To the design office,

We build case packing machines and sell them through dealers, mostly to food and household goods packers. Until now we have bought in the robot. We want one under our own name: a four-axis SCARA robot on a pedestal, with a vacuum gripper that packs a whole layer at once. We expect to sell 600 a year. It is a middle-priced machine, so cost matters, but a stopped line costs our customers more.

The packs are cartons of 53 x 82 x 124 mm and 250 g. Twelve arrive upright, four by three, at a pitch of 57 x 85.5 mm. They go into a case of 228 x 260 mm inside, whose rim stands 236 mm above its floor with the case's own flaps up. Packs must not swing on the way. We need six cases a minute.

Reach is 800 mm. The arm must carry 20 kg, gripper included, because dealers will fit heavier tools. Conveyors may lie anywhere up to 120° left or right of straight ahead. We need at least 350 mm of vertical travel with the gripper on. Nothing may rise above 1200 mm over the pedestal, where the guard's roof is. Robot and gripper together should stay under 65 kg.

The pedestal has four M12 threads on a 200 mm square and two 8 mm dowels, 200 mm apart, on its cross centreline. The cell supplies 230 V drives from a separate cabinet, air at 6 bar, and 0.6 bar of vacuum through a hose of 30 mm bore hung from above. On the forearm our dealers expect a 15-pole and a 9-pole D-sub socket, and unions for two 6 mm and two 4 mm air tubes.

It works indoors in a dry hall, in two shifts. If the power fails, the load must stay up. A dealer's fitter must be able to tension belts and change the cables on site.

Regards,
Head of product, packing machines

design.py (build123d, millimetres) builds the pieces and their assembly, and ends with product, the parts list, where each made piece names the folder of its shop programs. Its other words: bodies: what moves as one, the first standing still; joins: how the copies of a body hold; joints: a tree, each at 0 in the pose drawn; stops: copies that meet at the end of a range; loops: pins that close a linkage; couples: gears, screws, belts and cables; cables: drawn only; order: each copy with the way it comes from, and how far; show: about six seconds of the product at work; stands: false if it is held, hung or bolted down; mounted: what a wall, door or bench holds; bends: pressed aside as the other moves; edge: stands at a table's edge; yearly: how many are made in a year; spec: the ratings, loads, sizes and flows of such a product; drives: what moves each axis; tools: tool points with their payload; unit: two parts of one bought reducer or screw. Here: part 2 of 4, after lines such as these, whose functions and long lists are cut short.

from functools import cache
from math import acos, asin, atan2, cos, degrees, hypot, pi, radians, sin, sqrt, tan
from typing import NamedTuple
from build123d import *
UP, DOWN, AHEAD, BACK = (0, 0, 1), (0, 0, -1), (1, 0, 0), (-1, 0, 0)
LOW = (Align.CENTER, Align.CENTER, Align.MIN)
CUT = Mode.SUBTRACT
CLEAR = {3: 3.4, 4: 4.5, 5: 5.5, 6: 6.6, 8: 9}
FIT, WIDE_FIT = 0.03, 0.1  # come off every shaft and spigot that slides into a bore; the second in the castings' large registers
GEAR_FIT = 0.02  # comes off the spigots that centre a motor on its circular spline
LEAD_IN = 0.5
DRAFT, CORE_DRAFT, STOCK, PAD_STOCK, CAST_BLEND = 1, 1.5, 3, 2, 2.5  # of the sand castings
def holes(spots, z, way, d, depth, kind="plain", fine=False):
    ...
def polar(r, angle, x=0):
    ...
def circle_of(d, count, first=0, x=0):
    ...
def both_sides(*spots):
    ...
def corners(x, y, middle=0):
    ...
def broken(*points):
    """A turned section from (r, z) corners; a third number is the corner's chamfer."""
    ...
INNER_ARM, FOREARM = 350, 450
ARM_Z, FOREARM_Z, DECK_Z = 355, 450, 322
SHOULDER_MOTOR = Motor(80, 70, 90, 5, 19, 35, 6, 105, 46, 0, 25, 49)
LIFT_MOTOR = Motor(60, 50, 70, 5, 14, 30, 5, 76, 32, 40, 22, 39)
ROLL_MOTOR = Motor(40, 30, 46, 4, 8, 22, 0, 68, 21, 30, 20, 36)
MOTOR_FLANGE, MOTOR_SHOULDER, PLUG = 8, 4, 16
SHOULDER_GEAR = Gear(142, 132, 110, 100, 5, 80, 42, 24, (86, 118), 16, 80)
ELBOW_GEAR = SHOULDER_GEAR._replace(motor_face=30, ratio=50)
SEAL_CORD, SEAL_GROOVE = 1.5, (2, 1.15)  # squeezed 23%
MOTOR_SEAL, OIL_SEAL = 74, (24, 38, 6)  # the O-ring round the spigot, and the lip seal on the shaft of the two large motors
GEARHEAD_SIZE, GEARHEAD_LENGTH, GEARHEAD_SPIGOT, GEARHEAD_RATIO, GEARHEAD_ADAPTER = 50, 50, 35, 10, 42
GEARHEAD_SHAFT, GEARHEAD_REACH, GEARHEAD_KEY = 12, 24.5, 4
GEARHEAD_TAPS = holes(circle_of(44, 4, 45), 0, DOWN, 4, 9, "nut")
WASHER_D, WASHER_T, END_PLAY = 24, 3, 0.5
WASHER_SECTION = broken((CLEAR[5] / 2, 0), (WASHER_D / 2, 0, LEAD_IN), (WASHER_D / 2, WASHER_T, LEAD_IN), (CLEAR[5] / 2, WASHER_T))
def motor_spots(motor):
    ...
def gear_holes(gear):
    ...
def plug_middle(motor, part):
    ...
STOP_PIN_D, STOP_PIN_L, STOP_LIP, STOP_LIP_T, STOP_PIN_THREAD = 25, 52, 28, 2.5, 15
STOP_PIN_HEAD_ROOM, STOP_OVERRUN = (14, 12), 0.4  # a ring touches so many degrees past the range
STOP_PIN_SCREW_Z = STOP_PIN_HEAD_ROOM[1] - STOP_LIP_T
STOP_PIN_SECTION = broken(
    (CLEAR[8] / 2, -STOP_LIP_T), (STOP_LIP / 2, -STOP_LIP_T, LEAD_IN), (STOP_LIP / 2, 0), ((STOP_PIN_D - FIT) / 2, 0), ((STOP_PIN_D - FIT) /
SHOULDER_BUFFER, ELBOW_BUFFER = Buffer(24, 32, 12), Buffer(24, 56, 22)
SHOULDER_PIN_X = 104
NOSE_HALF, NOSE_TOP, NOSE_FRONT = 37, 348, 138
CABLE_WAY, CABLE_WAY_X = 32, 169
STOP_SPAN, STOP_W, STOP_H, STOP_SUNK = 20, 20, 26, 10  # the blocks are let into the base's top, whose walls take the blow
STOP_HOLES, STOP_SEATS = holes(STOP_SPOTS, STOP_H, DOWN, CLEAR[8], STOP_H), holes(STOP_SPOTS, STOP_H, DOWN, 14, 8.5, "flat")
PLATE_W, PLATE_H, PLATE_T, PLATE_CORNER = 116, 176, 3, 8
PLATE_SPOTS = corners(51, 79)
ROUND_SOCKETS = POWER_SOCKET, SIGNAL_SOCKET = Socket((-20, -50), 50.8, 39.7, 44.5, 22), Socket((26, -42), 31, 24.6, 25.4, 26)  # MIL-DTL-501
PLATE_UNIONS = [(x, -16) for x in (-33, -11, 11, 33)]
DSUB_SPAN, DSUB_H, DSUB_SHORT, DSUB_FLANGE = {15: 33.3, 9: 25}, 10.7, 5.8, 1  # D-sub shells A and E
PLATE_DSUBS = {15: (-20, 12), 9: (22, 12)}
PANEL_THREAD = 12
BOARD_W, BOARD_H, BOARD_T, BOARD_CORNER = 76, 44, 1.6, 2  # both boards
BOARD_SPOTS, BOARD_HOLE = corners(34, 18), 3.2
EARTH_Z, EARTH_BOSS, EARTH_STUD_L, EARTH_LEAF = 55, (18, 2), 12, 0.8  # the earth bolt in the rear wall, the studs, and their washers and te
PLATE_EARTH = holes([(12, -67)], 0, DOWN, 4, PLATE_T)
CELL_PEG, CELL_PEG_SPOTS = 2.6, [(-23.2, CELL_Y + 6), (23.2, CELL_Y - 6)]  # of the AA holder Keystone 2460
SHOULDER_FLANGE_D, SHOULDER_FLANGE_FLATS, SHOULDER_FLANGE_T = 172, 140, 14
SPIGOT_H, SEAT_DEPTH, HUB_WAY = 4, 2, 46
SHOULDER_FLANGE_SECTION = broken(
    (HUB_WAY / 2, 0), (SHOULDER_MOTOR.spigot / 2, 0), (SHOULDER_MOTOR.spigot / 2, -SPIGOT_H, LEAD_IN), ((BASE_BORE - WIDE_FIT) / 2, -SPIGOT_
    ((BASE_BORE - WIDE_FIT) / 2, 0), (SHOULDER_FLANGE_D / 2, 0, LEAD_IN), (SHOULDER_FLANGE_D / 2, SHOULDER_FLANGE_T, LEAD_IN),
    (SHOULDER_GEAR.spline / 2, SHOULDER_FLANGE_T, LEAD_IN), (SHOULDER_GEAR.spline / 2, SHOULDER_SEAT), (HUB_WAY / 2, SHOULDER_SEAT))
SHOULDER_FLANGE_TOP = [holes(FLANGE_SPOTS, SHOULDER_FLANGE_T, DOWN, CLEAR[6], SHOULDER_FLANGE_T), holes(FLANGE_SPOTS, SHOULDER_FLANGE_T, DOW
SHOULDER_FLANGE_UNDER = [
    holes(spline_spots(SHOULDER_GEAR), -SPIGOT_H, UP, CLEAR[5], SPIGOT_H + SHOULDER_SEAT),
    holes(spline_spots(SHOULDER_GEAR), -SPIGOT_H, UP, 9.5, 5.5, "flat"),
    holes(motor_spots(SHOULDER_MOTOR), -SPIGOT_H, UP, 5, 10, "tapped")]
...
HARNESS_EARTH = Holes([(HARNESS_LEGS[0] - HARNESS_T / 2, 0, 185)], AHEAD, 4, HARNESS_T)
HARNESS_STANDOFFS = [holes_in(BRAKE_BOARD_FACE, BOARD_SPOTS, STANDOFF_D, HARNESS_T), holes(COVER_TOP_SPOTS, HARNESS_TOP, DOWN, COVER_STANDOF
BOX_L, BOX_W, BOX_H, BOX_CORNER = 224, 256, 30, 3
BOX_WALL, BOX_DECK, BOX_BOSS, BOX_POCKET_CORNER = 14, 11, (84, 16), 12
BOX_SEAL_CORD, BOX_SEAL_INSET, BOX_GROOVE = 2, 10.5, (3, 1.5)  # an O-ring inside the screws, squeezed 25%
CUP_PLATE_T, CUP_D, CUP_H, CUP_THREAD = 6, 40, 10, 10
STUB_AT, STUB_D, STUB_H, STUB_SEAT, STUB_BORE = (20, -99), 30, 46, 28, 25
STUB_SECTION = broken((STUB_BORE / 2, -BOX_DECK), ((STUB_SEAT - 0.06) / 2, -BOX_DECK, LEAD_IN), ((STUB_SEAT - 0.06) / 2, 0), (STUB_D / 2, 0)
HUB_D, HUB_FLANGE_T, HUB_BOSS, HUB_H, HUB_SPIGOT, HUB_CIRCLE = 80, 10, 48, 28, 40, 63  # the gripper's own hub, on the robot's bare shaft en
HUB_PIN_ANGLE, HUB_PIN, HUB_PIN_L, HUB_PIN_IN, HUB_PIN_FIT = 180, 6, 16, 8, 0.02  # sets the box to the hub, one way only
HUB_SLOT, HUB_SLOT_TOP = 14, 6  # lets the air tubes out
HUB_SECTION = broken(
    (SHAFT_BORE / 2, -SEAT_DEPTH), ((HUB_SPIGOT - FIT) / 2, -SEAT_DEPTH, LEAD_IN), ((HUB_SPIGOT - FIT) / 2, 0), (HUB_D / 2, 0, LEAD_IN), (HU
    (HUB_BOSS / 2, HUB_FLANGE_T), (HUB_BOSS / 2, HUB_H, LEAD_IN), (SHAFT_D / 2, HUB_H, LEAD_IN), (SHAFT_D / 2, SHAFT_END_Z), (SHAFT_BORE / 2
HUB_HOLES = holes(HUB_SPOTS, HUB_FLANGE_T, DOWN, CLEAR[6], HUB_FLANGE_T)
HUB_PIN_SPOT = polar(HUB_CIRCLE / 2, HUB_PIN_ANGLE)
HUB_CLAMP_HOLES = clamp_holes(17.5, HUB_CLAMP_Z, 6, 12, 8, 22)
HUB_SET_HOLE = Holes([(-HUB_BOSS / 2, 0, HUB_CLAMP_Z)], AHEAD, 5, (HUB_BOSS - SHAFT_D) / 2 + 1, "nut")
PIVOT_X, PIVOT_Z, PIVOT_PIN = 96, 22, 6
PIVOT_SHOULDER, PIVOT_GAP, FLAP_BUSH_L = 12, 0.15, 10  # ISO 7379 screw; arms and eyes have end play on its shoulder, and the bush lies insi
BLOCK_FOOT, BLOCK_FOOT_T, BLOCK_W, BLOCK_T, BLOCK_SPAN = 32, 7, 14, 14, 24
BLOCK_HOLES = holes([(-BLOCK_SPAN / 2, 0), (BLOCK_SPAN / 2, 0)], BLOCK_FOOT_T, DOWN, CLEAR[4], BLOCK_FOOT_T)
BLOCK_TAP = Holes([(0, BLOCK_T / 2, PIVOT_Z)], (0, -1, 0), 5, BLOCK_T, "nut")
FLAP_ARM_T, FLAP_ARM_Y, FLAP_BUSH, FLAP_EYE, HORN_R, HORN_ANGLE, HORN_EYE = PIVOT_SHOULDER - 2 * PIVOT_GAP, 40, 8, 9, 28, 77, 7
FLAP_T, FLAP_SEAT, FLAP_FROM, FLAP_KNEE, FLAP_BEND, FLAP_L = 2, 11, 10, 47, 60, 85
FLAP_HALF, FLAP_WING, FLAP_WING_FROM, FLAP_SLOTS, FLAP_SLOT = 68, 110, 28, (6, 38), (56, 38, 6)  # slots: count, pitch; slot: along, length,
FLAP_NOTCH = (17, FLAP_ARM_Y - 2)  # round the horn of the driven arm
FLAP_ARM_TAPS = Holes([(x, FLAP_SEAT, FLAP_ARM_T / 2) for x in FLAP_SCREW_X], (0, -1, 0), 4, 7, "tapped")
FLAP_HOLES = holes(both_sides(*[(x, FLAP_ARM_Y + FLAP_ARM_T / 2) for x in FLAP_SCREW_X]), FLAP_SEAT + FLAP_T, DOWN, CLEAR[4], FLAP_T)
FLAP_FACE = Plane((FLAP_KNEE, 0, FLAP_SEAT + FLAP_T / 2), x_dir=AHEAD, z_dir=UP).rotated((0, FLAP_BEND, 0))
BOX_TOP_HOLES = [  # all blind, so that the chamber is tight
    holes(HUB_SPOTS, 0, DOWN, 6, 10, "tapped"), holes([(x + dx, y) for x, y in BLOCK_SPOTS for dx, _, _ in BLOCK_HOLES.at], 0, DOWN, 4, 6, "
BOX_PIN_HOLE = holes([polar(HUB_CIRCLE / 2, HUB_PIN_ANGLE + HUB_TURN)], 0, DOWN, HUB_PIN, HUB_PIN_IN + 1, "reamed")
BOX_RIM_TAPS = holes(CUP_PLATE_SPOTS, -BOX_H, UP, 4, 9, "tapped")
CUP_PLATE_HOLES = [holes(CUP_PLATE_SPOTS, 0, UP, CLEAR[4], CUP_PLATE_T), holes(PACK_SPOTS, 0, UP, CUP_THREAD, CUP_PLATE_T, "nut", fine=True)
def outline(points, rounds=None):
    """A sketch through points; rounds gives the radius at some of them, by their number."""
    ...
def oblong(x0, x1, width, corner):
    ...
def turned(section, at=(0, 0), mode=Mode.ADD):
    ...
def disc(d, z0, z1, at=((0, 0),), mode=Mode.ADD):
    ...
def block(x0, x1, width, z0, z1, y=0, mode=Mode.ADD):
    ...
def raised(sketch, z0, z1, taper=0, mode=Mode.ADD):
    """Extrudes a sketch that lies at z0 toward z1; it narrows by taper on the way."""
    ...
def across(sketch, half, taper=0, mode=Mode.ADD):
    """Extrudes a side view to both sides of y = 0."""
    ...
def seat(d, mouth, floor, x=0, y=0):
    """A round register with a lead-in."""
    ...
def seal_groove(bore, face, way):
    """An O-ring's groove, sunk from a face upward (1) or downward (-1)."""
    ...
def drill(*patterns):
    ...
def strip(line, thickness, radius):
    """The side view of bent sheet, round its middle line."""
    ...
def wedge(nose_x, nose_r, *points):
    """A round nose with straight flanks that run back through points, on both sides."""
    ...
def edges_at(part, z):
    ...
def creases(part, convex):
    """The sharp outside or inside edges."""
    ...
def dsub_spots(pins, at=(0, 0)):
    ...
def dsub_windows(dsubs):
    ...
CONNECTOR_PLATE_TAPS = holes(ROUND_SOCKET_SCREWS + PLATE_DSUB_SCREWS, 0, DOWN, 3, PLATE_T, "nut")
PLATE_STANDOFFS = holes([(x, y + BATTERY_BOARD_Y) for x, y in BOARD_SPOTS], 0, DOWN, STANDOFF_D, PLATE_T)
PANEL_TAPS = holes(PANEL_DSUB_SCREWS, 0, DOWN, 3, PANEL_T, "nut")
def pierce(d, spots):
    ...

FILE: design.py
def connector_plate_blank():
    with BuildSketch() as blank:
        RectangleRounded(PLATE_W, PLATE_H, PLATE_CORNER)
        pierce(CLEAR[4], PLATE_SPOTS)
        for socket in ROUND_SOCKETS:
            pierce(socket.d + 0.6, [socket.at])
        pierce(PANEL_THREAD + 0.5, PLATE_UNIONS)
        dsub_windows(PLATE_DSUBS)
    return blank.sketch


@cache
def make_connector_plate():
    with BuildPart() as plate:
        extrude(connector_plate_blank(), -PLATE_T)
        drill(CONNECTOR_PLATE_TAPS, PLATE_STANDOFFS, PLATE_EARTH)
    return plate.part


@cache
def make_board():
    with BuildPart() as board:
        with BuildSketch():
            RectangleRounded(BOARD_W, BOARD_H, BOARD_CORNER)
            pierce(BOARD_HOLE, BOARD_SPOTS)
        extrude(amount=BOARD_T)
    return board.part


def make_battery_board():
    with BuildPart() as board:
        add(make_board())
        disc(CELL_PEG, 0, BOARD_T, CELL_PEG_SPOTS, CUT)
    return board.part


def make_brake_board():
    return make_board()


@cache
def make_shoulder_flange():
    with BuildPart() as flange:
        turned(SHOULDER_FLANGE_SECTION)
        block(-100, 100, SHOULDER_FLANGE_FLATS, -SPIGOT_H, SHOULDER_FLANGE_T, mode=Mode.INTERSECT)
        seal_groove(MOTOR_SEAL, -SPIGOT_H, 1)
        drill(*SHOULDER_FLANGE_TOP, *SHOULDER_FLANGE_UNDER)
    return flange.part


@cache
def make_shaft_washer():
    with BuildPart() as washer:
        turned(WASHER_SECTION)
    return washer.part


def stop_outline():
    with BuildSketch() as sketch:
        SlotCenterToCenter(STOP_SPAN, STOP_W)
    return sketch.sketch


@cache
def make_stop_block():
    with BuildPart() as stop:
        extrude(stop_outline(), STOP_H)
        drill(STOP_HOLES, STOP_SEATS)
    return stop.part


@cache
def make_stop_pin():
    with BuildPart() as pin:
        turned(STOP_PIN_SECTION)
        disc(STOP_PIN_HEAD_ROOM[0], -STOP_LIP_T, STOP_PIN_SCREW_Z, mode=CUT)
    return pin.part


# ================================================================ cable bracket and conduit
def bracket_outside():
    """Parted at y = 0; stock lies on its sole and its head."""
    stock = PAD_STOCK
    points = [(BRACKET_FRONT, NOSE_TOP - stock), (BRACKET_BACK, NOSE_TOP - stock), (BRACKET_BACK, BRACKET_KNEE), (BRACKET_CROWN - stock / tan(radians(BRACKET_LEAN)), BRACKET_TOP + stock),
              (BRACKET_TIP, BRACKET_TOP + stock), (BRACKET_CHIN, BRACKET_SOFFIT), (BRACKET_THROAT, BRACKET_SOFFIT), (BRACKET_FRONT, BRACKET_CROOK)]
    with BuildPart() as skin:
        across(outline(points, {2: BRACKET_BEND, 3: BRACKET_BEND, 5: 5, 6: BRACKET_INNER_BEND, 7: BRACKET_INNER_BEND}), BRACKET_HALF, DRAFT)
        flanks = [edge for edge in skin.edges() if edge.bounding_box().size.Y < 0.01 and abs(edge.center().Y) > 1]
        front = [edge for edge in flanks if NOSE_TOP < edge.center().Z < BRACKET_TOP and edge.center().X < BRACKET_BACK - 20 and LID_SLOPE.to_local_coords(edge.center()).Z < -20]
        fillet(front, BRACKET_EDGE)
    return skin.part


def lid_line(depth, start=LID_START, end=LID_END):
    """The back of the bracket, from the slope to the foot, so far under its skin."""
    first, half = LID_SLOPE.from_local_coords((start, 0, -depth)), radians(90 - BRACKET_LEAN) / 2
    return [(first.X, first.Z), (BRACKET_BACK - depth, BRACKET_KNEE - depth * tan(half)), (BRACKET_BACK - depth, end)]


def bracket_core(prints=3):
    """The cored channel, and the rebate for the lid that closes its back."""
    wall, lean = BRACKET_WALL, radians(BRACKET_LEAN)
    roof, floor, front = BRACKET_TOP - 12, BRACKET_SOFFIT + wall, BRACKET_FRONT + wall
    lip, sill = lid_line(12, LID_START + 4)[0], NOSE_TOP + BRACKET_FOOT
    mouth = lid_line(-1, LID_START + 4, sill)
    points = [(front, sill), *mouth[::-1], lip, (lip[0] - (roof - lip[1]) / tan(lean), roof), (BRACKET_TIP + 12, roof), (BRACKET_CHIN + 5, floor),
              (BRACKET_THROAT + wall * tan(lean / 2), floor), (front, BRACKET_CROOK + wall * tan(pi / 4 - lean / 2))]
    with BuildPart() as room:
        across(outline(points, {2: BRACKET_BEND + 1, 6: 4, 7: 4, 8: BRACKET_INNER_BEND + wall, 9: BRACKET_INNER_BEND + wall}), BRACKET_HALF - wall)
        fillet([e for e in room.edges() if e.bounding_box().size.Y < 0.01], 2)
        across(strip(lid_line((LID_T - prints) / 2, LID_START - 1, sill), LID_T + prints, BRACKET_BEND - LID_T), BRACKET_HALF + prints)
    return room.part


@cache
def make_cable_bracket():
    with BuildPart() as bracket:
        add(bracket_outside())
        block(-100, 250, 100, NOSE_TOP, BRACKET_TOP, mode=Mode.INTERSECT)
        add(bracket_core(), mode=CUT)
        seat(SWIVEL_SPIGOT, BRACKET_TOP, BRACKET_TOP - 13)
        disc(CABLE_WAY, NOSE_TOP, NOSE_TOP + BRACKET_FOOT, [(CABLE_WAY_X, 0)], CUT)
        disc(BUSH_SEAT, NOSE_TOP, NOSE_TOP + BUSH_FLANGE_T, [(CABLE_WAY_X, 0)], CUT)
        drill(BRACKET_TOP_TAPS, BRACKET_FOOT_HOLES, *LID_TAPS)
    return bracket.part


@cache
def make_bracket_lid():
    with BuildPart() as lid:
        across(strip(lid_line(LID_T / 2), LID_T, BRACKET_BEND - LID_T), BRACKET_HALF)
        drill(*LID_HOLES)
    return lid.part


@cache
def make_shoulder_swivel():
    with BuildPart() as swivel:
        turned(SHOULDER_SWIVEL_SECTION)
        drill(SHOULDER_SWIVEL_HOLES)
    return swivel.part


def hexagon(flats):
    with BuildSketch() as sketch:
        RegularPolygon(flats / 2, 6, major_radius=False)
    return sketch.sketch


@cache
def make_elbow_swivel():
    with BuildPart() as swivel:
        turned(ELBOW_SWIVEL_SECTION)
        extrude(hexagon(SWIVEL_HEX), ELBOW_SWIVEL.housing, mode=Mode.INTERSECT)
        drill(ELBOW_SWIVEL_TAPS)
    return swivel.part


def groove(d, width, z):
    turned([(d / 2, z), (d, z), (d, z + width), (d / 2, z + width)], mode=CUT)


@cache
def make_conduit_sleeve():
    with BuildPart() as part:
        turned(SLEEVE_SECTION)
        groove(*SWIVEL_CLIP[:2], SLEEVE_CLIP_Z)
        groove(*GLAND_RELIEF, SLEEVE_COLLAR_T)
        block(-SLEEVE_COLLAR_D, SLEEVE_COLLAR_D, SLEEVE_FLATS, SLEEVE_TAIL, SLEEVE_TOP, mode=Mode.INTERSECT)
    return part.part


CONDUIT_ENDS = [z + size.collar() + SLEEVE_TOP - FERRULE_IN + FERRULE_END for z, size in ((BRACKET_TOP, SHOULDER_SWIVEL), (FOREARM_Z + HARNESS_TOP, ELBOW_SWIVEL))]


@cache
def flexible_conduit():
    """As it stands between its ferrules; the seams of its wound strip are not drawn"""
    start, end = (z - CONDUIT_SPRING for z in CONDUIT_ENDS)
    with BuildPart() as conduit:
        with BuildLine(Plane.XZ) as path:
            Line((0, start), (0, 0))
            ThreePointArc((0, 0), (INNER_ARM / 2, INNER_ARM / 2), (INNER_ARM, 0))
            Line((INNER_ARM, 0), (INNER_ARM, end))
        with BuildSketch(Plane.XY.offset(start)):
            Circle(CONDUIT_D / 2)
            Circle(CONDUIT_D / 2 - CONDUIT_WALL, mode=CUT)
        sweep(path=path.line)
    return conduit.part


# ================================================================ inner arm
def arm_plan():
    return outline([(ARM_REAR, -ARM_HALF), (ARM_FRONT, -ARM_HALF), (ARM_FRONT, ARM_HALF), (ARM_REAR, ARM_HALF)], {0: ARM_REAR_CORNER, 1: ARM_FRONT_CORNER, 2: ARM_FRONT_CORNER, 3: ARM_REAR_CORNER})


def pocket_shape(sketch, mouth, floor, blend=5, prints=0):
    """A cast pocket, drafted and blended, with its core's print beyond the mouth."""
    with BuildPart() as pocket:
        raised(sketch, mouth, floor, CORE_DRAFT)
        fillet(edges_at(pocket.part, floor), blend)
        if prints:
            raised(sketch, mouth, mouth + prints * (1 if mouth > floor else -1), 3)
    return pocket.part


def round_plan(d, x=0):
    with BuildSketch() as sketch:
        with Locations((x, 0)):
            Circle(d / 2)
    return sketch.sketch


def arm_outside():
    """Parted at its underside; stock lies on both faces and in the gear seats."""
    top = ARM_H + STOCK
    with BuildPart() as arm:
        raised(arm_plan(), -STOCK, top, DRAFT)
        fillet(edges_at(arm.part, top), ARM_EDGE + STOCK)
        x0, x1, width, depth, corner = ARM_TOP_POCKET
        add(pocket_shape(oblong(x0, x1, width, corner), top, ARM_H - depth, 10), mode=CUT)
        add(pocket_shape(round_plan(ARM_ROOM_D - 2 * STOCK), top, ARM_SHOULDER_SEAT + ARM_WEB + STOCK, 3), mode=CUT)
        add(pocket_shape(round_plan(ELBOW_GEAR.outer - 2 * STOCK, INNER_ARM), top, ARM_ELBOW_SEAT + STOCK, 3), mode=CUT)
    return arm.part


def under_pocket_plan(x0, x1, width, corner):
    with BuildSketch() as plan:
        add(oblong(x0, x1, width, corner))
        if x0 < SHOULDER_PIN_X + ARM_PIN_BOSS / 2:
            add(round_plan(ARM_PIN_BOSS, SHOULDER_PIN_X), mode=CUT)
            fillet([v for v in plan.vertices() if v.X < x0 + 1 and abs(v.Y) < ARM_PIN_BOSS / 2], corner)
    return plan.sketch


def arm_cores(prints=0):
    """The four pockets of the underside."""
    pockets = [(under_pocket_plan(x0, x1, width, corner), depth) for x0, x1, width, depth, corner in ARM_UNDER_POCKETS]
    seats = [(round_plan(SHOULDER_GEAR.outer - 2 * STOCK), ARM_SHOULDER_SEAT - STOCK), (round_plan(ARM_ROOM_D - 2 * STOCK, INNER_ARM), ARM_ELBOW_SEAT - ARM_WEB - STOCK)]
    return [pocket_shape(plan, -STOCK, floor, 4, prints) for plan, floor in pockets + seats]


@cache
def make_inner_arm():
    with BuildPart() as arm:
        add(arm_outside())
        add(arm_cores(), mode=CUT)
        block(-100, 450, 200, 0, ARM_H, mode=Mode.INTERSECT)
        disc(ARM_ROOM_D, 0, ARM_SHOULDER_SEAT - ARM_PILOT, mode=CUT)
        disc(SHOULDER_GEAR.outer, ARM_SHOULDER_SEAT - ARM_PILOT, ARM_SHOULDER_SEAT, mode=CUT)
        disc(ARM_ROOM_D, ARM_SHOULDER_SEAT + ARM_WEB, ARM_H, mode=CUT)
        seat(ELBOW_GEAR.outer, ARM_H, ARM_ELBOW_SEAT, INNER_ARM)
        disc(ARM_ROOM_D, 0, ARM_ELBOW_SEAT - ARM_WEB, [(INNER_ARM, 0)], CUT)
        seat(STOP_PIN_D, 0, SHOULDER_BUFFER.seat(), SHOULDER_PIN_X)
        drill(*ARM_TOP_HOLES, *ARM_UNDER_HOLES)
    return arm.part


def dome(wall=0):
    flank = atan2(DOME_H, (DOME_D - DOME_TOP_D) / 2)
    inset, top = wall * tan(flank / 2), CAP_T + DOME_H - wall
    foot = DOME_TOP_D / 2 - inset + top / tan(flank)
    with BuildPart() as shape:
        revolve(Plane.XZ * outline([(0, 0), (foot, 0), (DOME_TOP_D / 2 - inset, top), (0, top)], {2: 20 - wall}), Axis.Z)
    return shape.part


def cap_outside():
    with BuildPart() as cap:
        raised(oblong(CAP_REAR, CAP_FRONT, 2 * CAP_HALF, CAP_CORNER), 0, CAP_T, 3)
        add(dome())
        fillet(creases(cap.part, False), 12)
    return cap.part


CAP_HOLES = holes(CAP_SPOTS, CAP_T, DOWN, CLEAR[4], CAP_T)


@cache
def make_shoulder_cap():
    with BuildPart() as cap:
        add(cap_outside())
        add(dome(CAP_T), mode=CUT)
        drill(CAP_HOLES)
    return cap.part


def elbow_cap_blank():
    with BuildSketch() as blank:
        RectangleRounded(*ELBOW_CAP_SIZE, ELBOW_CAP_CORNER)
        pierce(CLEAR[4], moved(ELBOW_CAP_SPOTS, -INNER_ARM))
    return blank.sketch


@cache
def make_elbow_cap():
    with BuildPart() as cap:
        extrude(elbow_cap_blank(), CAP_T)
    return cap.part


# ================================================================ forearm
def forearm_plan(inset=0):
    with BuildSketch() as plan:
        add(wedge(FOREARM, FRAME_NOSE, FRAME_WAIST, FRAME_TAIL))
        fillet([v for v in plan.vertices() if v.X < 0], 20)
        fillet([v for v in plan.vertices() if abs(v.X - FRAME_WAIST[0]) < 1], 60)
        if inset:
            offset(amount=-inset)
    return plan.sketch


def lug_plan(x, y):
    """A lug that reaches from a screw to the nearer side wall."""
    with BuildSketch() as plan:
        with Locations((x, y + 20 * (1 if y > 0 else -1))):
            SlotCenterToCenter(40, LUG_W + 3, rotation=90)
    return plan.sketch


def horseshoe_plan():
    with BuildSketch() as plan:
        with Locations((FOREARM - HORSESHOE_BACK, 0)):
            Rectangle(100, 150, align=(Align.MIN, Align.CENTER))
    return plan.sketch


def pulley_room_plan(stock=0):
    half = PULLEY_ROOM / 2 - stock
    with BuildSketch() as plan:
        add(wedge(FOREARM, half, (PULLEY_ROOM_REAR, half)))
        fillet(plan.vertices().group_by(Axis.X)[0], 11)
    return plan.sketch


def frame_outside():
    """A tub, parted at its rim; stock lies on the underside and the rim."""
    with BuildPart() as frame:
        raised(forearm_plan(), FRAME_H + STOCK, -STOCK, DRAFT)
        fillet(edges_at(frame.part, -STOCK), FRAME_EDGE + STOCK)
        for spot in FIXTURE_SPOTS:
            add(pocket_shape(Pos(*spot) * round_plan(FIXTURE_RECESS[0]), -STOCK, FIXTURE_RECESS[1], 2), mode=CUT)
    return frame.part


def frame_core(prints=0):
    """The room in the tub, less its pads, lugs, boss and horseshoe wall."""
    rim = FRAME_H + STOCK
    with BuildPart() as core:
        raised(forearm_plan(FRAME_WALL), rim, FRAME_FLOOR, CORE_DRAFT)
        with BuildPart(mode=CUT):
            raised(horseshoe_plan(), 0, BRIDGE_Z + PAD_STOCK, DRAFT)
            raised(pulley_room_plan(PAD_STOCK), BRIDGE_Z + STOCK, -1, DRAFT, CUT)
        for x0, x1, width in FRAME_PADS:
            block(x0, x1, width, 0, FRAME_PAD, mode=CUT)
        block(*PIN_FLOOR[:2], 200, 0, PIN_FLOOR[2], mode=CUT)
        raised(round_plan(PIN_BOSS_D, ELBOW_PIN_X), 0, PIN_BOSS_H, DRAFT, CUT)
        for pattern, top in zip(FRAME_TOP_HOLES, (rim, LIFT_PLATE_Z + PAD_STOCK, ROLL_PLATE_Z + PAD_STOCK)):
            for x, y, _ in pattern.at:
                raised(lug_plan(x, y), 0, top, DRAFT, CUT)
        for x, y in moved(BRIDGE_LUGS, FOREARM):
            raised(lug_plan(x, y), 0, BRIDGE_Z + PAD_STOCK, DRAFT, CUT)
        fillet([edge for edge in creases(core.part, True) if edge.center().Z < FRAME_H], CAST_BLEND)
        if prints:
            raised(forearm_plan(FRAME_WALL), rim, rim + prints, 3)
        for d, x in ((ELBOW_BORE, 0), (NUT_RING_D, FOREARM)):
            raised(round_plan(d - 2 * PAD_STOCK, x), FRAME_PAD, -STOCK, CORE_DRAFT)
    return core.part


@cache
def make_forearm_frame():
    with BuildPart() as frame:
        add(frame_outside())
        add(frame_core(), mode=CUT)
        block(-100, 550, 200, 0, FRAME_H, mode=Mode.INTERSECT)
        seat(ELBOW_GEAR.spline, 0, SEAT_DEPTH)
        disc(ELBOW_BED, ELBOW_SEAT, FRAME_PAD + CAST_BLEND, mode=CUT)
        disc(ELBOW_BORE, 0, FRAME_PAD, mode=CUT)
        seat(STOP_PIN_D, 0, ELBOW_BUFFER.seat(), ELBOW_PIN_X)
        raised(pulley_room_plan(), PULLEY_FLOOR, FRAME_H, mode=CUT)
        seat(NUT_RING_D, 0, FRAME_PAD, FOREARM)
        disc(BRIDGE_BED, BRIDGE_Z, FRAME_H, [(FOREARM, 0)], CUT)
        block(FOREARM + BRIDGE_TAIL, FOREARM + BRIDGE_WAIST[0], BRIDGE_BED, BRIDGE_Z, BRIDGE_Z + PAD_STOCK, mode=CUT)
        for x, z in ((LIFT_X, LIFT_PLATE_Z), (ROLL_X, ROLL_PLATE_Z)):
            block(x - LIFT_PLATE_L / 2, x + LIFT_PLATE_L / 2, MOTOR_BED, z, z + PAD_STOCK, mode=CUT)
        drill(FIXTURE_HOLES, *FRAME_TOP_HOLES, *FRAME_UNDER_HOLES)
    return frame.part

@cache
def make_elbow_flange():
    with BuildPart() as flange:
        turned(ELBOW_FLANGE_SECTION)
        seal_groove(MOTOR_SEAL, ELBOW_FLANGE_T, -1)
        seal_groove(ELBOW_FLANGE_SEAL, 0, 1)
        drill(*ELBOW_FLANGE_HOLES, ELBOW_HEAD_ROOM)
    return flange.part


def motor_plate_blank(length, slots):
    with BuildSketch() as blank:
        RectangleRounded(length, MOTOR_PLATE_W, MOTOR_PLATE_CORNER)
        with Locations(*moved(slots, (TAKE_UP - SLACK_TRAVEL) / 2)):
            SlotCenterToCenter(SLACK_TRAVEL + TAKE_UP, 5, mode=CUT)
    return blank.sketch


@cache
def make_lift_motor_plate():
    with BuildPart() as plate:
        extrude(motor_plate_blank(LIFT_PLATE_L, LIFT_SLOTS), MOTOR_PLATE_T)
        seat(LIFT_MOTOR.spigot, MOTOR_PLATE_T, 0)
        drill(LIFT_PLATE_TAPS)
    return plate.part


@cache
def make_roll_motor_plate():
    with BuildPart() as plate:
        extrude(motor_plate_blank(ROLL_PLATE_L, ROLL_SLOTS), MOTOR_PLATE_T)
        disc(ROLL_PLATE_WAY, 0, MOTOR_PLATE_T, mode=CUT)
        seat(GEARHEAD_SPIGOT, MOTOR_PLATE_T, MOTOR_PLATE_T - ROLL_PLATE_SEAT)
        drill(ROLL_PLATE_HOLES)
    return plate.part


@cache
def toothed(teeth):
    """A pulley's end view: round-bottomed grooves that flare out into rounded lips."""
    tip = tip_radius(teeth)
    centre = tip - GROOVE_DEPTH + GROOVE_R
    with BuildSketch() as gap:
        with BuildLine():
            bottom = CenterArc((centre, 0), GROOVE_R, 90 + GROOVE_FLARE, 180 - 2 * GROOVE_FLARE)
            Polyline(bottom @ 0, bottom @ 0 + polar(2, GROOVE_FLARE), bottom @ 1 + polar(2, -GROOVE_FLARE), bottom @ 1)
        make_face()
    with BuildSketch() as wheel:
        Circle(tip)
        with PolarLocations(0, teeth):
            add(gap.sketch, mode=CUT)
        fillet([v for v in wheel.vertices() if hypot(v.X, v.Y) > tip - 0.01], GROOVE_LIP)
    return wheel.sketch


@cache
def make_spline_nut_pulley():
    with BuildPart() as pulley:
        raised(toothed(ROLL_TEETH[1]), -1, ROLL_PULLEY_W + 1)
        turned(ROLL_PULLEY_SECTION, mode=Mode.INTERSECT)
        drill(ROLL_PULLEY_HOLES)
    return pulley.part


@cache
def make_ball_nut_pulley():
    with BuildPart() as pulley:
        raised(toothed(LIFT_TEETH[1]), -1, LIFT_PULLEY_W + 1)
        turned(LIFT_PULLEY_SECTION, mode=Mode.INTERSECT)
        drill(LIFT_PULLEY_HOLES)
    return pulley.part


def bridge_outline():
    rear, half = BRIDGE_WAIST
    side = [(0, half), (rear, half), (rear, BRIDGE_R), (BRIDGE_TAIL, BRIDGE_R)]
    with BuildSketch() as plan:
        Circle(BRIDGE_R)
        add(outline(side + [(x, -y) for x, y in side[::-1]], {1: 8.5, 2: 4, 3: 4, 4: 4, 5: 4, 6: 8.5}))
        fillet([v for v in plan.vertices() if -BRIDGE_R < v.X < 0], 12)
    return plan.sketch


def dowel_slot():
    with BuildSketch() as slot:
        with Locations(BRIDGE_DOWEL_SPOTS[1]):
            SlotCenterToCenter(DOWEL_SLOT, BRIDGE_DOWEL + FIT, rotation=90)
    return slot.sketch


@cache
def make_nut_bridge():
    with BuildPart() as bridge:
        extrude(bridge_outline(), BRIDGE_T)
        seat(NUT_RING_D, BRIDGE_T, 0)
        extrude(dowel_slot(), BRIDGE_T, mode=CUT)
        drill(*BRIDGE_HOLES)
    return bridge.part


def harness_window():
    return oblong(-HARNESS_WINDOW[0] / 2, HARNESS_WINDOW[0] / 2, HARNESS_WINDOW[1], 4)


@cache
def make_harness_bracket():
    with BuildPart() as bracket:
        across(strip(harness_line(), HARNESS_T, HARNESS_T), HARNESS_W / 2)
        extrude(PANEL_FACE * harness_window(), -2 * (PANEL_T + HARNESS_T), mode=CUT)
        drill(*HARNESS_FOOT_HOLES, HARNESS_SWIVEL_HOLES, HARNESS_WAY, HARNESS_LAMP_HOLE, HARNESS_TAPS, CONNECTOR_TAPS, HARNESS_EARTH, *HARNESS_STANDOFFS)
    return bracket.part


def user_panel_blank():
    with BuildSketch() as blank:
        RectangleRounded(PANEL_L, HARNESS_W, 4)
        pierce(CLEAR[3], PANEL_SPOTS)
        pierce(PANEL_THREAD + 0.5, [*PANEL_UNIONS, PANEL_BUTTON])
        dsub_windows(PANEL_DSUBS)
    return blank.sketch


@cache
def make_user_panel():
    with BuildPart() as panel:
        extrude(user_panel_blank(), -PANEL_T)
        drill(PANEL_TAPS)
    return panel.part


def scallop_plan(x, y, grow=0):
    near = abs(y) - SCALLOP_IN - grow
    return Rot(0, 0, 90 if y > 0 else -90) * Pos(0, -x if y > 0 else x) * oblong(near, near + 40, SCALLOP_W + 2 * grow, SCALLOP_CORNER + grow)


@cache
def cover_skin(wall=0):
    """The cover's outside, or with wall the room in it."""
    with BuildPart() as skin:
        raised(forearm_plan(COVER_INSET + wall), 0, COVER_H - wall, COVER_DRAFT)
        split(bisect_by=COVER_SLOPE.offset(-wall), keep=Keep.BOTTOM)
        shoulders = [Pos(0, 0, -drop) * (COVER_SLOPE * wedge(SLOPE_NOSE[0], SLOPE_NOSE[1] + drop * SHOULDER_FLARE[1] - 1.2 * wall, (SLOPE_REAR[0], SLOPE_REAR[1] + drop * SHOULDER_FLARE[0] - 1.2 * wall))) for drop in (-5, 260)]
        loft(shoulders, ruled=True, mode=Mode.INTERSECT)
        fillet([e for e in skin.edges() if e.bounding_box().min.Z > 20], COVER_EDGE - wall)
        foot, low, high = NECK_CONE
        neck = NECK_BORE / 2 if wall else NECK_D / 2
        lean = (NECK_TOP - high) * tan(radians(COVER_DRAFT))
        turned([(0, low - wall / 4), (foot - wall, low - wall / 4), (neck + lean, high - wall / 4), (neck, NECK_TOP), (0, NECK_TOP)], (FOREARM, 0))
        fillet([edge for edge in creases(skin.part, False) if edge.bounding_box().size.Z > 0.1], NECK_BLEND + wall)
        for x, y in COVER_SPOTS:
            raised(scallop_plan(x, y, wall), COVER_WALL - wall, COVER_H, -DRAFT, CUT)
    return skin.part


def window_shape(grow, top, bottom):
    """The panel's window, or its lip, between two depths under the slope."""
    middle = COVER_SLOPE.from_local_coords((WINDOW_U, 0, 0))
    half = WINDOW_L / 2 * cos(radians(SLOPE)) + grow
    with BuildPart() as shape:
        raised(oblong(middle.X - half, middle.X + half, WINDOW_W + 2 * grow, 4 + grow), middle.Z + 25, middle.Z - 35, DRAFT)
        split(bisect_by=COVER_SLOPE.offset(-top), keep=Keep.BOTTOM)
        split(bisect_by=COVER_SLOPE.offset(-bottom), keep=Keep.TOP)
    return shape.part


COVER_HOLES = [holes(COVER_SPOTS, COVER_WALL, DOWN, CLEAR[4] + 0.5, COVER_WALL), holes(COVER_TOP_SPOTS, COVER_H, DOWN, CLEAR[4] + 0.5, COVER_H + FRAME_H - HARNESS_TOP), holes([(LAMP_X, 0)], COVER_H, DOWN, LAMP_D + 2, COVER_WALL)]


def cover_room():
    """The room in the cover, less the window's lip and the pads under the top screws."""
    with BuildPart() as room:
        add(cover_skin(COVER_WALL))
        add(window_shape(2, 1, PANEL_DEPTH - 0.5), mode=CUT)
        for x, y in COVER_TOP_SPOTS:
            raised(Pos(x, y) * round_plan(10), COVER_H - 1, HARNESS_TOP - FRAME_H, 5, CUT)
    return room.part


def cover_openings():
    """What the mould's cavity takes out of the cover's top."""
    with BuildPart() as openings:
        add(window_shape(0, -1, PANEL_DEPTH - 0.5))
        raised(hexagon(SWIVEL_HEX + 2), COVER_H - COVER_WALL, COVER_H)
        for pattern in COVER_HOLES:
            with Locations(*pattern.places()):
                Cylinder(pattern.d / 2, pattern.depth, align=(Align.CENTER, Align.CENTER, Align.MAX))
    return openings.part


@cache
def make_forearm_cover():
    with BuildPart() as cover:
        add(cover_skin())
        add(cover_room(), mode=CUT)
        add(cover_openings(), mode=CUT)
    return cover.part


def clamp(head, *others):
    """The screw's head lies in a notch that is open outward."""
    drill(head, *others)
    x, y, z = head.at[0]
    block(x, x + 2 * head.d, head.depth, z - head.d / 2, z + head.d / 2, y - head.depth / 2, CUT)


@cache
def make_stop_collar():
    with BuildPart() as collar:
        turned(COLLAR_SECTION)
        block(0, COLLAR_D, SLIT, 0, COLLAR_H, mode=CUT)
        clamp(*COLLAR_HOLES)
    return collar.part


# ================================================================ gripper
def hub_pin_slot():
    """It points at the spigot, so that the pin only clocks the box."""
    with BuildSketch() as slot:
        with Locations(HUB_PIN_SPOT):
            SlotCenterToCenter(DOWEL_SLOT, HUB_PIN + HUB_PIN_FIT, rotation=HUB_PIN_ANGLE)
    return slot.sketch


@cache
def make_tool_hub():
    with BuildPart() as hub:
        turned(HUB_SECTION)
        with Locations((0, 0, -SEAT_DEPTH)):
            Box(HUB_SLOT, HUB_D + 2, HUB_SLOT_TOP + SEAT_DEPTH, align=LOW, mode=CUT)
        block(0, HUB_D, SLIT, -SEAT_DEPTH, HUB_H, mode=CUT)
        clamp(*HUB_CLAMP_HOLES)
        extrude(hub_pin_slot(), HUB_FLANGE_T, mode=CUT)
        drill(HUB_HOLES, HUB_SET_HOLE)
    return hub.part


def box_outline(inset=0):
    return oblong(inset - BOX_L / 2, BOX_L / 2 - inset, BOX_W - 2 * inset, BOX_POCKET_CORNER + BOX_WALL - inset if inset else BOX_CORNER)


@cache
def make_vacuum_box():
    with BuildPart() as box:
        raised(box_outline(), -BOX_H, 0)
        with BuildSketch(Plane.XY.offset(-BOX_H)) as track:
            add(box_outline(BOX_SEAL_INSET - BOX_GROOVE[0] / 2))
            add(box_outline(BOX_SEAL_INSET + BOX_GROOVE[0] / 2), mode=CUT)
        extrude(track.sketch, BOX_GROOVE[1], dir=UP, mode=CUT)
        raised(box_outline(BOX_WALL), -BOX_H, -BOX_DECK, mode=CUT)
        disc(BOX_BOSS[0], -BOX_BOSS[1], -BOX_DECK)
        seat(HUB_SPIGOT, 0, -SEAT_DEPTH - 0.5)
        seat(STUB_SEAT, 0, -BOX_DECK, *STUB_AT)
        drill(*BOX_TOP_HOLES, BOX_PIN_HOLE, BOX_RIM_TAPS)
    return box.part


@cache
def make_cup_plate():
    with BuildPart() as plate:
        raised(box_outline(), 0, CUP_PLATE_T)
        drill(*CUP_PLATE_HOLES)
    return plate.part


@cache
def make_hose_stub():
    with BuildPart() as stub:
        turned(STUB_SECTION)
    return stub.part


def block_outline():
    side = [(BLOCK_FOOT / 2, 0), (BLOCK_FOOT / 2, BLOCK_FOOT_T), (BLOCK_W / 2, BLOCK_FOOT_T), (BLOCK_W / 2, PIVOT_Z + BLOCK_W / 2)]
    return outline(side + [(-x, z) for x, z in side[::-1]], {3: 6, 4: 6})


@cache
def make_pivot_block():
    with BuildPart() as pivot:
        across(block_outline(), BLOCK_T / 2)
        drill(BLOCK_HOLES, BLOCK_TAP)
    return pivot.part


def flap_arm_outline(horn):
    with BuildSketch() as plan:
        add(outline([(0, -FLAP_EYE), (FLAP_KNEE - 3, 0), (FLAP_KNEE - 3, FLAP_SEAT), (-FLAP_EYE, FLAP_SEAT), (-FLAP_EYE, 0)], {1: 4, 2: 3, 3: FLAP_EYE}))
        Circle(FLAP_EYE)
        if horn:
            with Locations(polar(HORN_R / 2, HORN_ANGLE)):
                SlotCenterToCenter(HORN_R, 2 * HORN_EYE, rotation=HORN_ANGLE)
            fillet([plan.vertices().sort_by_distance((x, FLAP_SEAT, 0))[0] for x in (-HORN_EYE, FLAP_FROM)], 5)
    return plan.sketch


FLAP_ARM_BORE, HORN_TAP = holes([(0, 0)], FLAP_ARM_T, DOWN, FLAP_BUSH, FLAP_ARM_T, "dowel"), holes([polar(HORN_R, HORN_ANGLE)], FLAP_ARM_T, DOWN, 5, FLAP_ARM_T, "nut")


@cache
def make_flap_arm():
    with BuildPart() as arm:
        extrude(flap_arm_outline(True), FLAP_ARM_T, dir=UP)
        drill(FLAP_ARM_BORE, HORN_TAP, FLAP_ARM_TAPS)
    return arm.part


@cache
def make_idle_arm():
    with BuildPart() as arm:
        extrude(flap_arm_outline(False), FLAP_ARM_T, dir=UP)
        drill(FLAP_ARM_BORE, FLAP_ARM_TAPS)
    return arm.part


def flap_line():
    tip = FLAP_FACE.from_local_coords((FLAP_L, 0, 0))
    return [(FLAP_FROM, FLAP_SEAT + FLAP_T / 2), (FLAP_KNEE, FLAP_SEAT + FLAP_T / 2), (tip.X, tip.Z)]


def flap_wing():
    return oblong(FLAP_WING_FROM, FLAP_L, 2 * FLAP_WING, 5)


def flap_slots():
    with BuildSketch() as slots:
        with Locations((FLAP_SLOT[0], 0)), GridLocations(0, FLAP_SLOTS[1], 1, FLAP_SLOTS[0]):
            SlotOverall(*FLAP_SLOT[1:])
    return slots.sketch


def flap_notch():
    x, y = FLAP_NOTCH
    return outline([(0, y), (x, y), (x, FLAP_WING), (0, FLAP_WING)], {1: 2})


@cache
def make_flap():
    with BuildPart() as flap:
        across(strip(flap_line(), FLAP_T, FLAP_T), FLAP_HALF)
        extrude(FLAP_FACE * flap_wing(), FLAP_T / 2, both=True)
        extrude(FLAP_FACE * flap_slots(), FLAP_T / 2, both=True, mode=CUT)
        raised(flap_notch(), FLAP_SEAT, FLAP_SEAT + FLAP_T, mode=CUT)
        drill(FLAP_HOLES)
    return flap.part


# ================================================================ bought parts
@cache
def screw(d, length, head="cap", shoulder=PIVOT_SHOULDER):
    """ISO 4762 cap, ISO 7380 button, ISO 10642 sunk, ISO 7379 shoulder or ISO 4026 set screw, with its hexagon socket."""
    r, key = d / 2, {3: 2.5, 4: 3, 5: 4, 6: 5, 8: 6}[d]
    cap = {3: 2.75, 4: 3.5, 5: 4.25, 6: 5, 8: 6.5}[d]
    tip = [(0, -length), (r - 0.4, -length), (r, 0.4 - length)]
    section, key, depth = {
        "cap": ([(r, 0), (cap, 0), (cap, 0.9 * d), (cap - 0.1 * d, d), (0, d)], key, 0.55 * d),
        "button": ([(r, 0), (0.95 * d, 0), (0.95 * d, 0.1 * d), (0.75 * d, 0.36 * d), (0.42 * d, 0.55 * d), (0, 0.55 * d)], 0.65 * d, 0.35 * d),
        "sunk": ([(r, -0.62 * d), (1.12 * d, 0), (0, 0)], 0.65 * d, 0.4 * d),
        "shoulder": ([(r, 0), (PIVOT_PIN / 2 - FIT, 0), (PIVOT_PIN / 2 - FIT, shoulder), (5, shoulder), (5, shoulder + 4.5), (0, shoulder + 4.5)], 3, 2.5),
        "set": ([(r, 0), (0, 0)], r, 2)}[head]
    with BuildPart() as part:
        turned(tip + section)
        raised(hexagon(key), section[-1][1] - depth, section[-1][1], mode=CUT)
    return part.part


@cache
def sleeve(bore, d, length):
    with BuildPart() as part:
        disc(d, 0, length)
        if bore:
            disc(bore, 0, length, mode=CUT)
    return part.part


@cache
def o_ring(bore):
    with BuildPart() as part:
        Torus((bore + SEAL_CORD) / 2, SEAL_CORD / 2)
    return part.part


@cache
def chamber_seal():
    """A round O-ring, as it lies in the vacuum box's groove."""
    path = box_outline(BOX_SEAL_INSET).face().outer_wire()
    with BuildPart() as part:
        with BuildSketch(Plane(path @ 0, z_dir=path % 0)):
            Circle(BOX_SEAL_CORD / 2)
        sweep(path=path)
    return part.part


def motor_section(motor, notched=True):
    with BuildSketch() as plan:
        RectangleRounded(motor.frame, motor.frame, motor.frame / 12)
        for x, y in motor_spots(motor) if notched else ():
            with Locations((x * (1 + 10 / motor.circle), y * (1 + 10 / motor.circle))):
                SlotCenterToCenter(10, 2 * motor.screw + 1, rotation=degrees(atan2(y, x)), mode=CUT)
    return plan.sketch


def motor_plug(motor, part):
    x, y, z = plug_middle(motor, part)
    block(motor.frame / 3, x + PLUG / 2, PLUG, z - PLUG / 2, z + PLUG / 2, y)


@cache
def motor_stator(motor):
    with BuildPart() as part:
        raised(motor_section(motor, False), -MOTOR_FLANGE, 0)
        raised(motor_section(motor), -motor.stator, -MOTOR_FLANGE)
        disc(motor.spigot - FIT, 0, 3)
        motor_plug(motor, "power")
        disc(motor.shaft + 5.1, -16, 3, mode=CUT)
        if not motor.brake:
            disc(OIL_SEAL[1], 3 - OIL_SEAL[2], 3, mode=CUT)
        disc(motor.rotor + 0.8, 12 - motor.stator, -14, mode=CUT)
        disc(8.1, -motor.stator, -16, mode=CUT)
        disc(motor.screw + 0.5, -MOTOR_FLANGE, 0, motor_spots(motor), CUT)
    return part.part


def keyed_shaft(d, key, z0, z1):
    disc(d - FIT, z0, z1)
    if key:
        block(0, d / 2 + 0.4 * key, key - FIT, z0 + 2, z1 - 1)
        disc(5, z1 - 14, z1, mode=CUT)


def keyed_bore(d, key, z0, z1):
    disc(d, z0, z1, mode=CUT)
    block(0, d / 2 + 0.45 * key, key, z0, z1, mode=CUT)


@cache
def motor_rotor(motor):
    back = motor.stator + motor.brake
    with BuildPart() as part:
        disc(motor.shaft + 5, -16, MOTOR_SHOULDER)
        disc(motor.rotor, 12.1 - motor.stator, -14.1)
        disc(8, -back - 8, -16)
        disc(motor.frame / 2, -back - 9, -back - 8)  # code disc
        if motor.brake:
            disc(0.6 * motor.frame, -motor.stator - 8, -motor.stator - 5)  # brake disc
        keyed_shaft(motor.shaft, motor.key, MOTOR_SHOULDER, motor.reach)
    return part.part


@cache
def motor_brake(motor):
    with BuildPart() as part:
        raised(motor_section(motor), -motor.stator - motor.brake, -motor.stator)
        motor_plug(motor, "brake")
        disc(0.6 * motor.frame + 1, -motor.stator - 8.2, -motor.stator - 4.8, mode=CUT)
        disc(9, -motor.stator - motor.brake, -motor.stator, mode=CUT)
    return part.part


@cache
def motor_encoder(motor):
    top = -motor.stator - motor.brake
    with BuildPart() as part:
        disc(min(0.9 * motor.frame, motor.circle - 2 * motor.screw - 2), top - motor.encoder, top)
        chamfer(edges_at(part.part, top - motor.encoder), 1.5)
        motor_plug(motor, "encoder")
        disc(motor.frame / 2 + 2, top - 11, top, mode=CUT)
    return part.part


@cache
def gearhead_housing():
    with BuildPart() as part:
        disc(GEARHEAD_SIZE, 12 - GEARHEAD_LENGTH, 0)
        raised(oblong(-GEARHEAD_ADAPTER / 2, GEARHEAD_ADAPTER / 2, GEARHEAD_ADAPTER, 3), -GEARHEAD_LENGTH, 12 - GEARHEAD_LENGTH)
        disc(GEARHEAD_SPIGOT - FIT, 0, 3)
        disc(ROLL_MOTOR.spigot, -GEARHEAD_LENGTH, -12, mode=CUT)
        disc(17.1, -12, 3, mode=CUT)
        drill(GEARHEAD_TAPS)
    return part.part


@cache
def gearhead_output():
    with BuildPart() as part:
        disc(ROLL_MOTOR.spigot - 1, -36, -12.1)  # planet carrier
        disc(ROLL_MOTOR.shaft + 0.4, -36, ROLL_MOTOR.reach - GEARHEAD_LENGTH + 0.5, mode=CUT)
        disc(17, -12.1, MOTOR_SHOULDER)
        keyed_shaft(GEARHEAD_SHAFT, GEARHEAD_KEY, MOTOR_SHOULDER, GEARHEAD_REACH)
    return part.part


def roller_track(gear, grow=0):
    r, z, half = gear.spline / 2, gear.height - gear.ring / 2 - 2, gear.screw + grow
    return [(r - half, z), (r, z - half), (r + half, z), (r, z + half)]


@cache
def circular_spline(gear):
    inner, outer = gear.flex / 2 + 0.9, (gear.spline - GEAR_FIT) / 2
    with BuildPart() as part:
        turned(broken((inner, 0), (outer, 0, 0.3), (outer, gear.height - 4), (inner + 1, gear.height - 4), (inner + 1, 16), (inner, 16)))
        turned(roller_track(gear, 0.05), mode=CUT)
        seal_groove(gear.seals[0], 0, 1)
        drill(gear_holes(gear)[0])
    return part.part


@cache
def flexspline(gear):
    """The hat-shaped flexspline with the crossed roller bearing's outer ring and rollers."""
    cup, inner, outer, top = gear.flex / 2, gear.spline / 2 + 0.05, (gear.outer - WIDE_FIT) / 2, gear.height
    with BuildPart() as part:
        turned(broken((cup, 2), (cup + 0.8, 2), (cup + 0.8, top - 2), (inner, top - 2), (inner, top - gear.ring), (outer, top - gear.ring, LEAD_IN), (outer, top, 1), (inner, top), (inner, top - 1), (cup, top - 1)))
        turned(roller_track(gear))
        seal_groove(gear.seals[1], top, -1)
        drill(gear_holes(gear)[1])
    return part.part


def hub_end(gear):
    return SHOULDER_MOTOR.reach - gear.motor_face + END_PLAY


@cache
def wave_generator(gear):
    """Its hub drives the cam through an Oldham coupling, which is not drawn"""
    start, end = MOTOR_SHOULDER - gear.motor_face, hub_end(gear)
    with BuildPart() as part:
        disc(gear.flex - 0.2, 2, 15)
        disc(34, start, end)
        disc(WASHER_D + 2, end, 30, mode=CUT)
        for z in (2, 14):
            turned([(gear.flex / 2 - 7, z), (gear.flex / 2 - 2, z), (gear.flex / 2 - 2, z + 1), (gear.flex / 2 - 7, z + 1)], mode=CUT)  # thin ball bearing
        keyed_bore(SHOULDER_MOTOR.shaft, SHOULDER_MOTOR.key, start, end)
    return part.part


@cache
def motor_pulley(teeth, belt_from, belt_w, bore, key, reach):
    """A flanged catalogue pulley; z runs from the motor's face."""
    low, high, tip = belt_from - 0.5, belt_from + belt_w + 0.5, tip_radius(teeth)
    with BuildPart() as part:
        raised(toothed(teeth), low, high)
        disc(2 * tip + 5, low - 1, low)
        disc(2 * tip + 5, high, high + 1)
        disc(bore + 12, MOTOR_SHOULDER, reach + END_PLAY)
        disc(WASHER_D + 1, reach + END_PLAY, 40, mode=CUT)
        keyed_bore(bore, key, 0, 40)
    return part.part


@cache
def belt(teeth, length, width):
    """Drawn as its back, from the nut's axis to the motor's"""
    span = belt_span(teeth, length)
    with BuildPart() as part:
        for grow, mode in ((BELT_BACK, Mode.ADD), (0, CUT)):
            small, large = (tip_radius(count) + grow for count in teeth)
            angle = 90 + degrees(asin((large - small) / span))
            with BuildSketch() as loop:
                with BuildLine():
                    front = ThreePointArc(polar(large, angle), (large, 0), polar(large, -angle))
                    rear = ThreePointArc(polar(small, angle, -span), (-span - small, 0), polar(small, -angle, -span))
                    Line(front @ 0, rear @ 0)
                    Line(front @ 1, rear @ 1)
                make_face()
            extrude(loop.sketch, width, dir=UP, mode=mode)
    return part.part


NUT_RACE, NUT_BALL, NUT_GAP, NUT_ROWS = 24.5, 4.5, 2, (-NUT_FLANGE_T - 8, NUT_PILOT - 5)


def raceways():
    with Locations(*[(0, 0, z) for z in NUT_ROWS]):
        Torus(NUT_RACE, NUT_BALL / 2 + FIT, mode=CUT)


@cache
def ball_row():
    """One row of a nut's support bearing, in its cage."""
    with BuildPart() as part:
        turned([(NUT_RACE + dr, z) for dr, z in ((-0.5, -3), (0.5, -3), (0.5, 3), (-0.5, 3))])
        with PolarLocations(NUT_RACE, 20):
            Sphere(NUT_BALL / 2, rotation=(0, 90, 0))
    return part.part


NUT_RING_HOLES = holes(NUT_RING_SPOTS, -NUT_FLANGE_T, UP, CLEAR[4], NUT_FLANGE_T)


@cache
def nut_ring():
    """The support bearing's flanged outer ring; z runs from the flange's seat toward the pulley."""
    bore, pilot, far = NUT_RACE + NUT_GAP / 2, (NUT_RING_D - FIT) / 2, -NUT_FLANGE_T - NUT_RING_REST
    with BuildPart() as part:
        turned(broken((bore, NUT_PILOT), (pilot, NUT_PILOT, LEAD_IN), (pilot, 0), (NUT_FLANGE_D / 2, 0), (NUT_FLANGE_D / 2, -NUT_FLANGE_T, LEAD_IN), (pilot, -NUT_FLANGE_T), (pilot, far, 1), (bore, far)))
        raceways()
        drill(NUT_RING_HOLES)
    return part.part


def nut_taps(face):
    return holes(NUT_SPOTS, face, DOWN, 4, 11, "nut")


@cache
def rotary_nut(face, end, splined):
    bore, neck, body, far = SHAFT_D / 2 + 0.02, (NUT_D - FIT) / 2, NUT_RACE - NUT_GAP / 2, -NUT_FLANGE_T - NUT_RING_REST
    with BuildPart() as part:
        turned(broken((bore, face), (neck, face, 0.3), (neck, NUT_PILOT), (body, NUT_PILOT), (body, far - 1), (NUT_RACE + 1, far - 1), (NUT_RACE + 1, far - 5), (neck + 1, far - 12), (neck - 1, -end, 1), (bore, -end)))
        raceways()
        if splined:
            disc(2 * BALL_TRACK[1] - 0.06, -end + 4, face - 4, circle_of(2 * BALL_TRACK[0], 3, 0))  # rows of spline balls
        drill(nut_taps(face))
    return part.part


@cache
def shaft():
    """Hollow, with a four-start ball thread and three spline grooves that run out at the top; its lower end is 25 h7 with one flat."""
    with BuildPart() as turn:
        with BuildLine() as helix:
            Helix(SHAFT_LEAD, SHAFT_LEAD, BALL_TRACK[0])
        with BuildSketch(Plane.XZ):
            with Locations((BALL_TRACK[0], 0)):
                Circle(BALL_TRACK[1] - 0.2)
        sweep(path=helix.line, is_frenet=True)
    with BuildPart() as part:
        turned(broken((SHAFT_BORE / 2, 0), ((SHAFT_D - 0.02) / 2, 0, LEAD_IN), ((SHAFT_D - 0.02) / 2, SHAFT_L, LEAD_IN), (SHAFT_BORE / 2, SHAFT_L)))
        for z in range(SHAFT_PLAIN, SHAFT_L + 2, SHAFT_LEAD):
            with Locations(*[Pos(0, 0, z) * Rot(0, 0, 50 + 360 * k / SHAFT_STARTS) for k in range(SHAFT_STARTS)]):
                add(turn.part, mode=CUT)
        disc(2 * BALL_TRACK[1], -1, SHAFT_L + 1, circle_of(2 * BALL_TRACK[0], 3, 0), CUT)
        block(-SHAFT_D, SHAFT_FLAT - SHAFT_D / 2, SHAFT_D, 4, 18, mode=CUT)
        groove(*SHAFT_CLIP[:2], COLLAR_TOP)
    return part.part


@cache
def ferrule():
    """The hose lies between a nipple and a shell that is crimped on it."""
    nipple, inner, outer, shell = SLEEVE_BORE / 2, CONDUIT_D / 2 - CONDUIT_WALL, CONDUIT_D / 2, FERRULE_D / 2
    with BuildPart() as part:
        turned(broken((nipple, -FERRULE_IN, LEAD_IN), (shell, -FERRULE_IN, LEAD_IN), (shell, 0), (FERRULE_FLANGE / 2, 0), (FERRULE_FLANGE / 2, FERRULE_FLANGE_T), (shell, FERRULE_FLANGE_T),
                      (shell, FERRULE_OUT), (outer, FERRULE_OUT), (outer, FERRULE_END - FERRULE_IN), (inner, FERRULE_END - FERRULE_IN), (inner, FERRULE_OUT), (nipple, FERRULE_OUT, LEAD_IN)))
    return part.part


@cache
def cap_nut(size):
    """z as on its sleeve."""
    lip, top = SLEEVE_TOP + FERRULE_FLANGE_T, size.top - size.collar()
    with BuildPart() as part:
        turned(broken((GLAND_THREAD / 2, GLAND_NUT_Z), (size.d / 2, GLAND_NUT_Z, LEAD_IN), (size.d / 2, top, 1), (FERRULE_D / 2 + 0.2, top, LEAD_IN), (FERRULE_D / 2 + 0.2, lip), (GLAND_THREAD / 2, lip)))
        if size.flutes:
            disc(FLUTE_D, 0, top, circle_of(size.d + FLUTE_D - 2 * FLUTE_DEPTH, size.flutes), CUT)
    return part.part

@cache
def circlip(ring):
    """DIN 471, as it sits in its groove."""
    with BuildPart() as part:
        with BuildSketch():
            with Locations((ring.back / 4, 0)):
                Circle(ring.groove / 2 + 0.75 * ring.back)
            with Locations(*both_sides(polar(ring.groove / 2 + ring.lug / 2 - 0.3, 168))):
                Circle(ring.lug / 2 + 0.3)
                Circle(1, mode=CUT)
            Circle(ring.groove / 2, mode=CUT)
            Rectangle(ring.groove, 2, align=(Align.MAX, Align.CENTER), mode=CUT)
        extrude(amount=ring.t)
    return part.part


@cache
def panel_nut():
    with BuildPart() as part:
        raised(hexagon(14), 0, 3)
        disc(PANEL_THREAD, 0, 3, mode=CUT)
    return part.part


UNION_TAIL, DSUB_TAIL, SOCKET_TAIL, SOCKET_FLANGE, SOCKET_NOSE = 16, 10, 18, 2.4, 17


@cache
def air_union(tube):
    with BuildPart() as part:
        raised(hexagon(14), 0, 4)
        disc(tube + 7, 4, 13)
        disc(PANEL_THREAD, -UNION_TAIL, 0)
        disc(tube, -UNION_TAIL, 13, mode=CUT)
    return part.part


@cache
def push_button():
    with BuildPart() as part:
        turned(broken((0, -UNION_TAIL), (PANEL_THREAD / 2, -UNION_TAIL), (PANEL_THREAD / 2, 0), (8, 0), (8, 3), (6, 3), (6, 7, 1), (0, 7)))
    return part.part


@cache
def status_lamp():
    with BuildPart() as part:
        disc(LAMP_D, 0, 18)
        fillet(edges_at(part.part, 18), 10)
        disc(PANEL_THREAD, -10, 0)
    return part.part


@cache
def round_socket(socket):
    r, half = socket.d / 2, socket.flange / 2
    with BuildPart() as part:
        raised(oblong(-half, half, socket.flange, 3), 0, SOCKET_FLANGE)
        disc(socket.d, -SOCKET_TAIL, SOCKET_NOSE)
        disc(socket.d - 4, 5, SOCKET_NOSE, mode=CUT)
        block(-1, 1, 2, 5, SOCKET_NOSE, r - 2.5)  # key
        disc(1.2, 5, SOCKET_NOSE - 3, circle_of(1.3 * r, socket.poles * 2 // 3) + circle_of(0.65 * r, socket.poles - socket.poles * 2 // 3))
        disc(CLEAR[3], 0, SOCKET_FLANGE, corners(socket.span / 2, socket.span / 2), CUT)
    return part.part


@cache
def jack_screw():
    with BuildPart() as part:
        raised(hexagon(5), 0, 5)
        disc(3, -6, 0)
        disc(3, 1, 5, mode=CUT)
    return part.part


@cache
def dsub(pins):
    half, back = DSUB_SPAN[pins] / 2 - 4.2, (DSUB_SPAN[pins] - DSUB_SHORT) / 2
    with BuildPart() as part:
        raised(oblong(-half - 7.2, half + 7.2, 12.5, 1), 0, DSUB_FLANGE)
        raised(outline([(-half, 4), (1.4 - half, -4), (half - 1.4, -4), (half, 4)], dict.fromkeys(range(4), 2)), DSUB_FLANGE, 7)
        raised(oblong(-back, back, DSUB_H, 2.5), -DSUB_TAIL, 0)
        rows = [((k - (count - 1) / 2) * 2.75, y) for count, y in ((pins // 2 + 1, 1.4), (pins // 2, -1.4)) for k in range(count)]
        disc(1.1, 3, 7, rows, CUT)
        disc(CLEAR[3], 0, DSUB_FLANGE, dsub_spots(pins), CUT)
    return part.part


@cache
def line_connector(pins):
    """Receptacle and plug, as they are mated; z runs from the face that they are screwed on."""
    with BuildPart() as part:
        block(0, CONNECTOR_L / 2, CONNECTOR_W[pins], 0, CONNECTOR_T)
        block(-CONNECTOR_L / 2, 0, CONNECTOR_W[pins] - 1.5, 0.75, CONNECTOR_T - 0.75)
        block(-8, 2, 4, CONNECTOR_T - 1, CONNECTOR_T + 1.5)  # latch
        disc(6.5, CONNECTOR_EAR[1], CONNECTOR_T, [(CONNECTOR_EAR[0], 0)], CUT)
        disc(CLEAR[3], 0, CONNECTOR_T, [(CONNECTOR_EAR[0], 0)], CUT)
    return part.part


TERMINAL_END = (17, 0, 2)


@cache
def ring_terminal():
    with BuildPart() as part:
        disc(8, 0, EARTH_LEAF)
        block(0, 10, 3, 0, EARTH_LEAF)
        with Locations(Pos(TERMINAL_END) * Rot(0, -90, 0)):
            Cylinder(2, 9, align=LOW)
        disc(4.3, 0, EARTH_LEAF, mode=CUT)
    return part.part


@cache
def lock_nut():
    with BuildPart() as part:
        raised(hexagon(7), 0, 3.2)
        disc(6.6, 3.2, 5)
        disc(4, 0, 5, mode=CUT)
    return part.part


@cache
def flanged_bush(bore, d, length, flange):
    """z runs from the flange's outer face."""
    with BuildPart() as part:
        turned(broken((bore / 2, 0, LEAD_IN), (flange / 2, 0), (flange / 2, BUSH_FLANGE_T), (d / 2, BUSH_FLANGE_T), (d / 2, length, 0.3), (bore / 2, length)))
    return part.part


@cache
def cable_tie():
    with BuildPart() as part:
        disc(CABLE_WAY + 2.6, 0, 4.8)
        block(0, CABLE_WAY / 2 + 6, 7, 0, 4.8)
        disc(CABLE_WAY, 0, 4.8, mode=CUT)
    return part.part
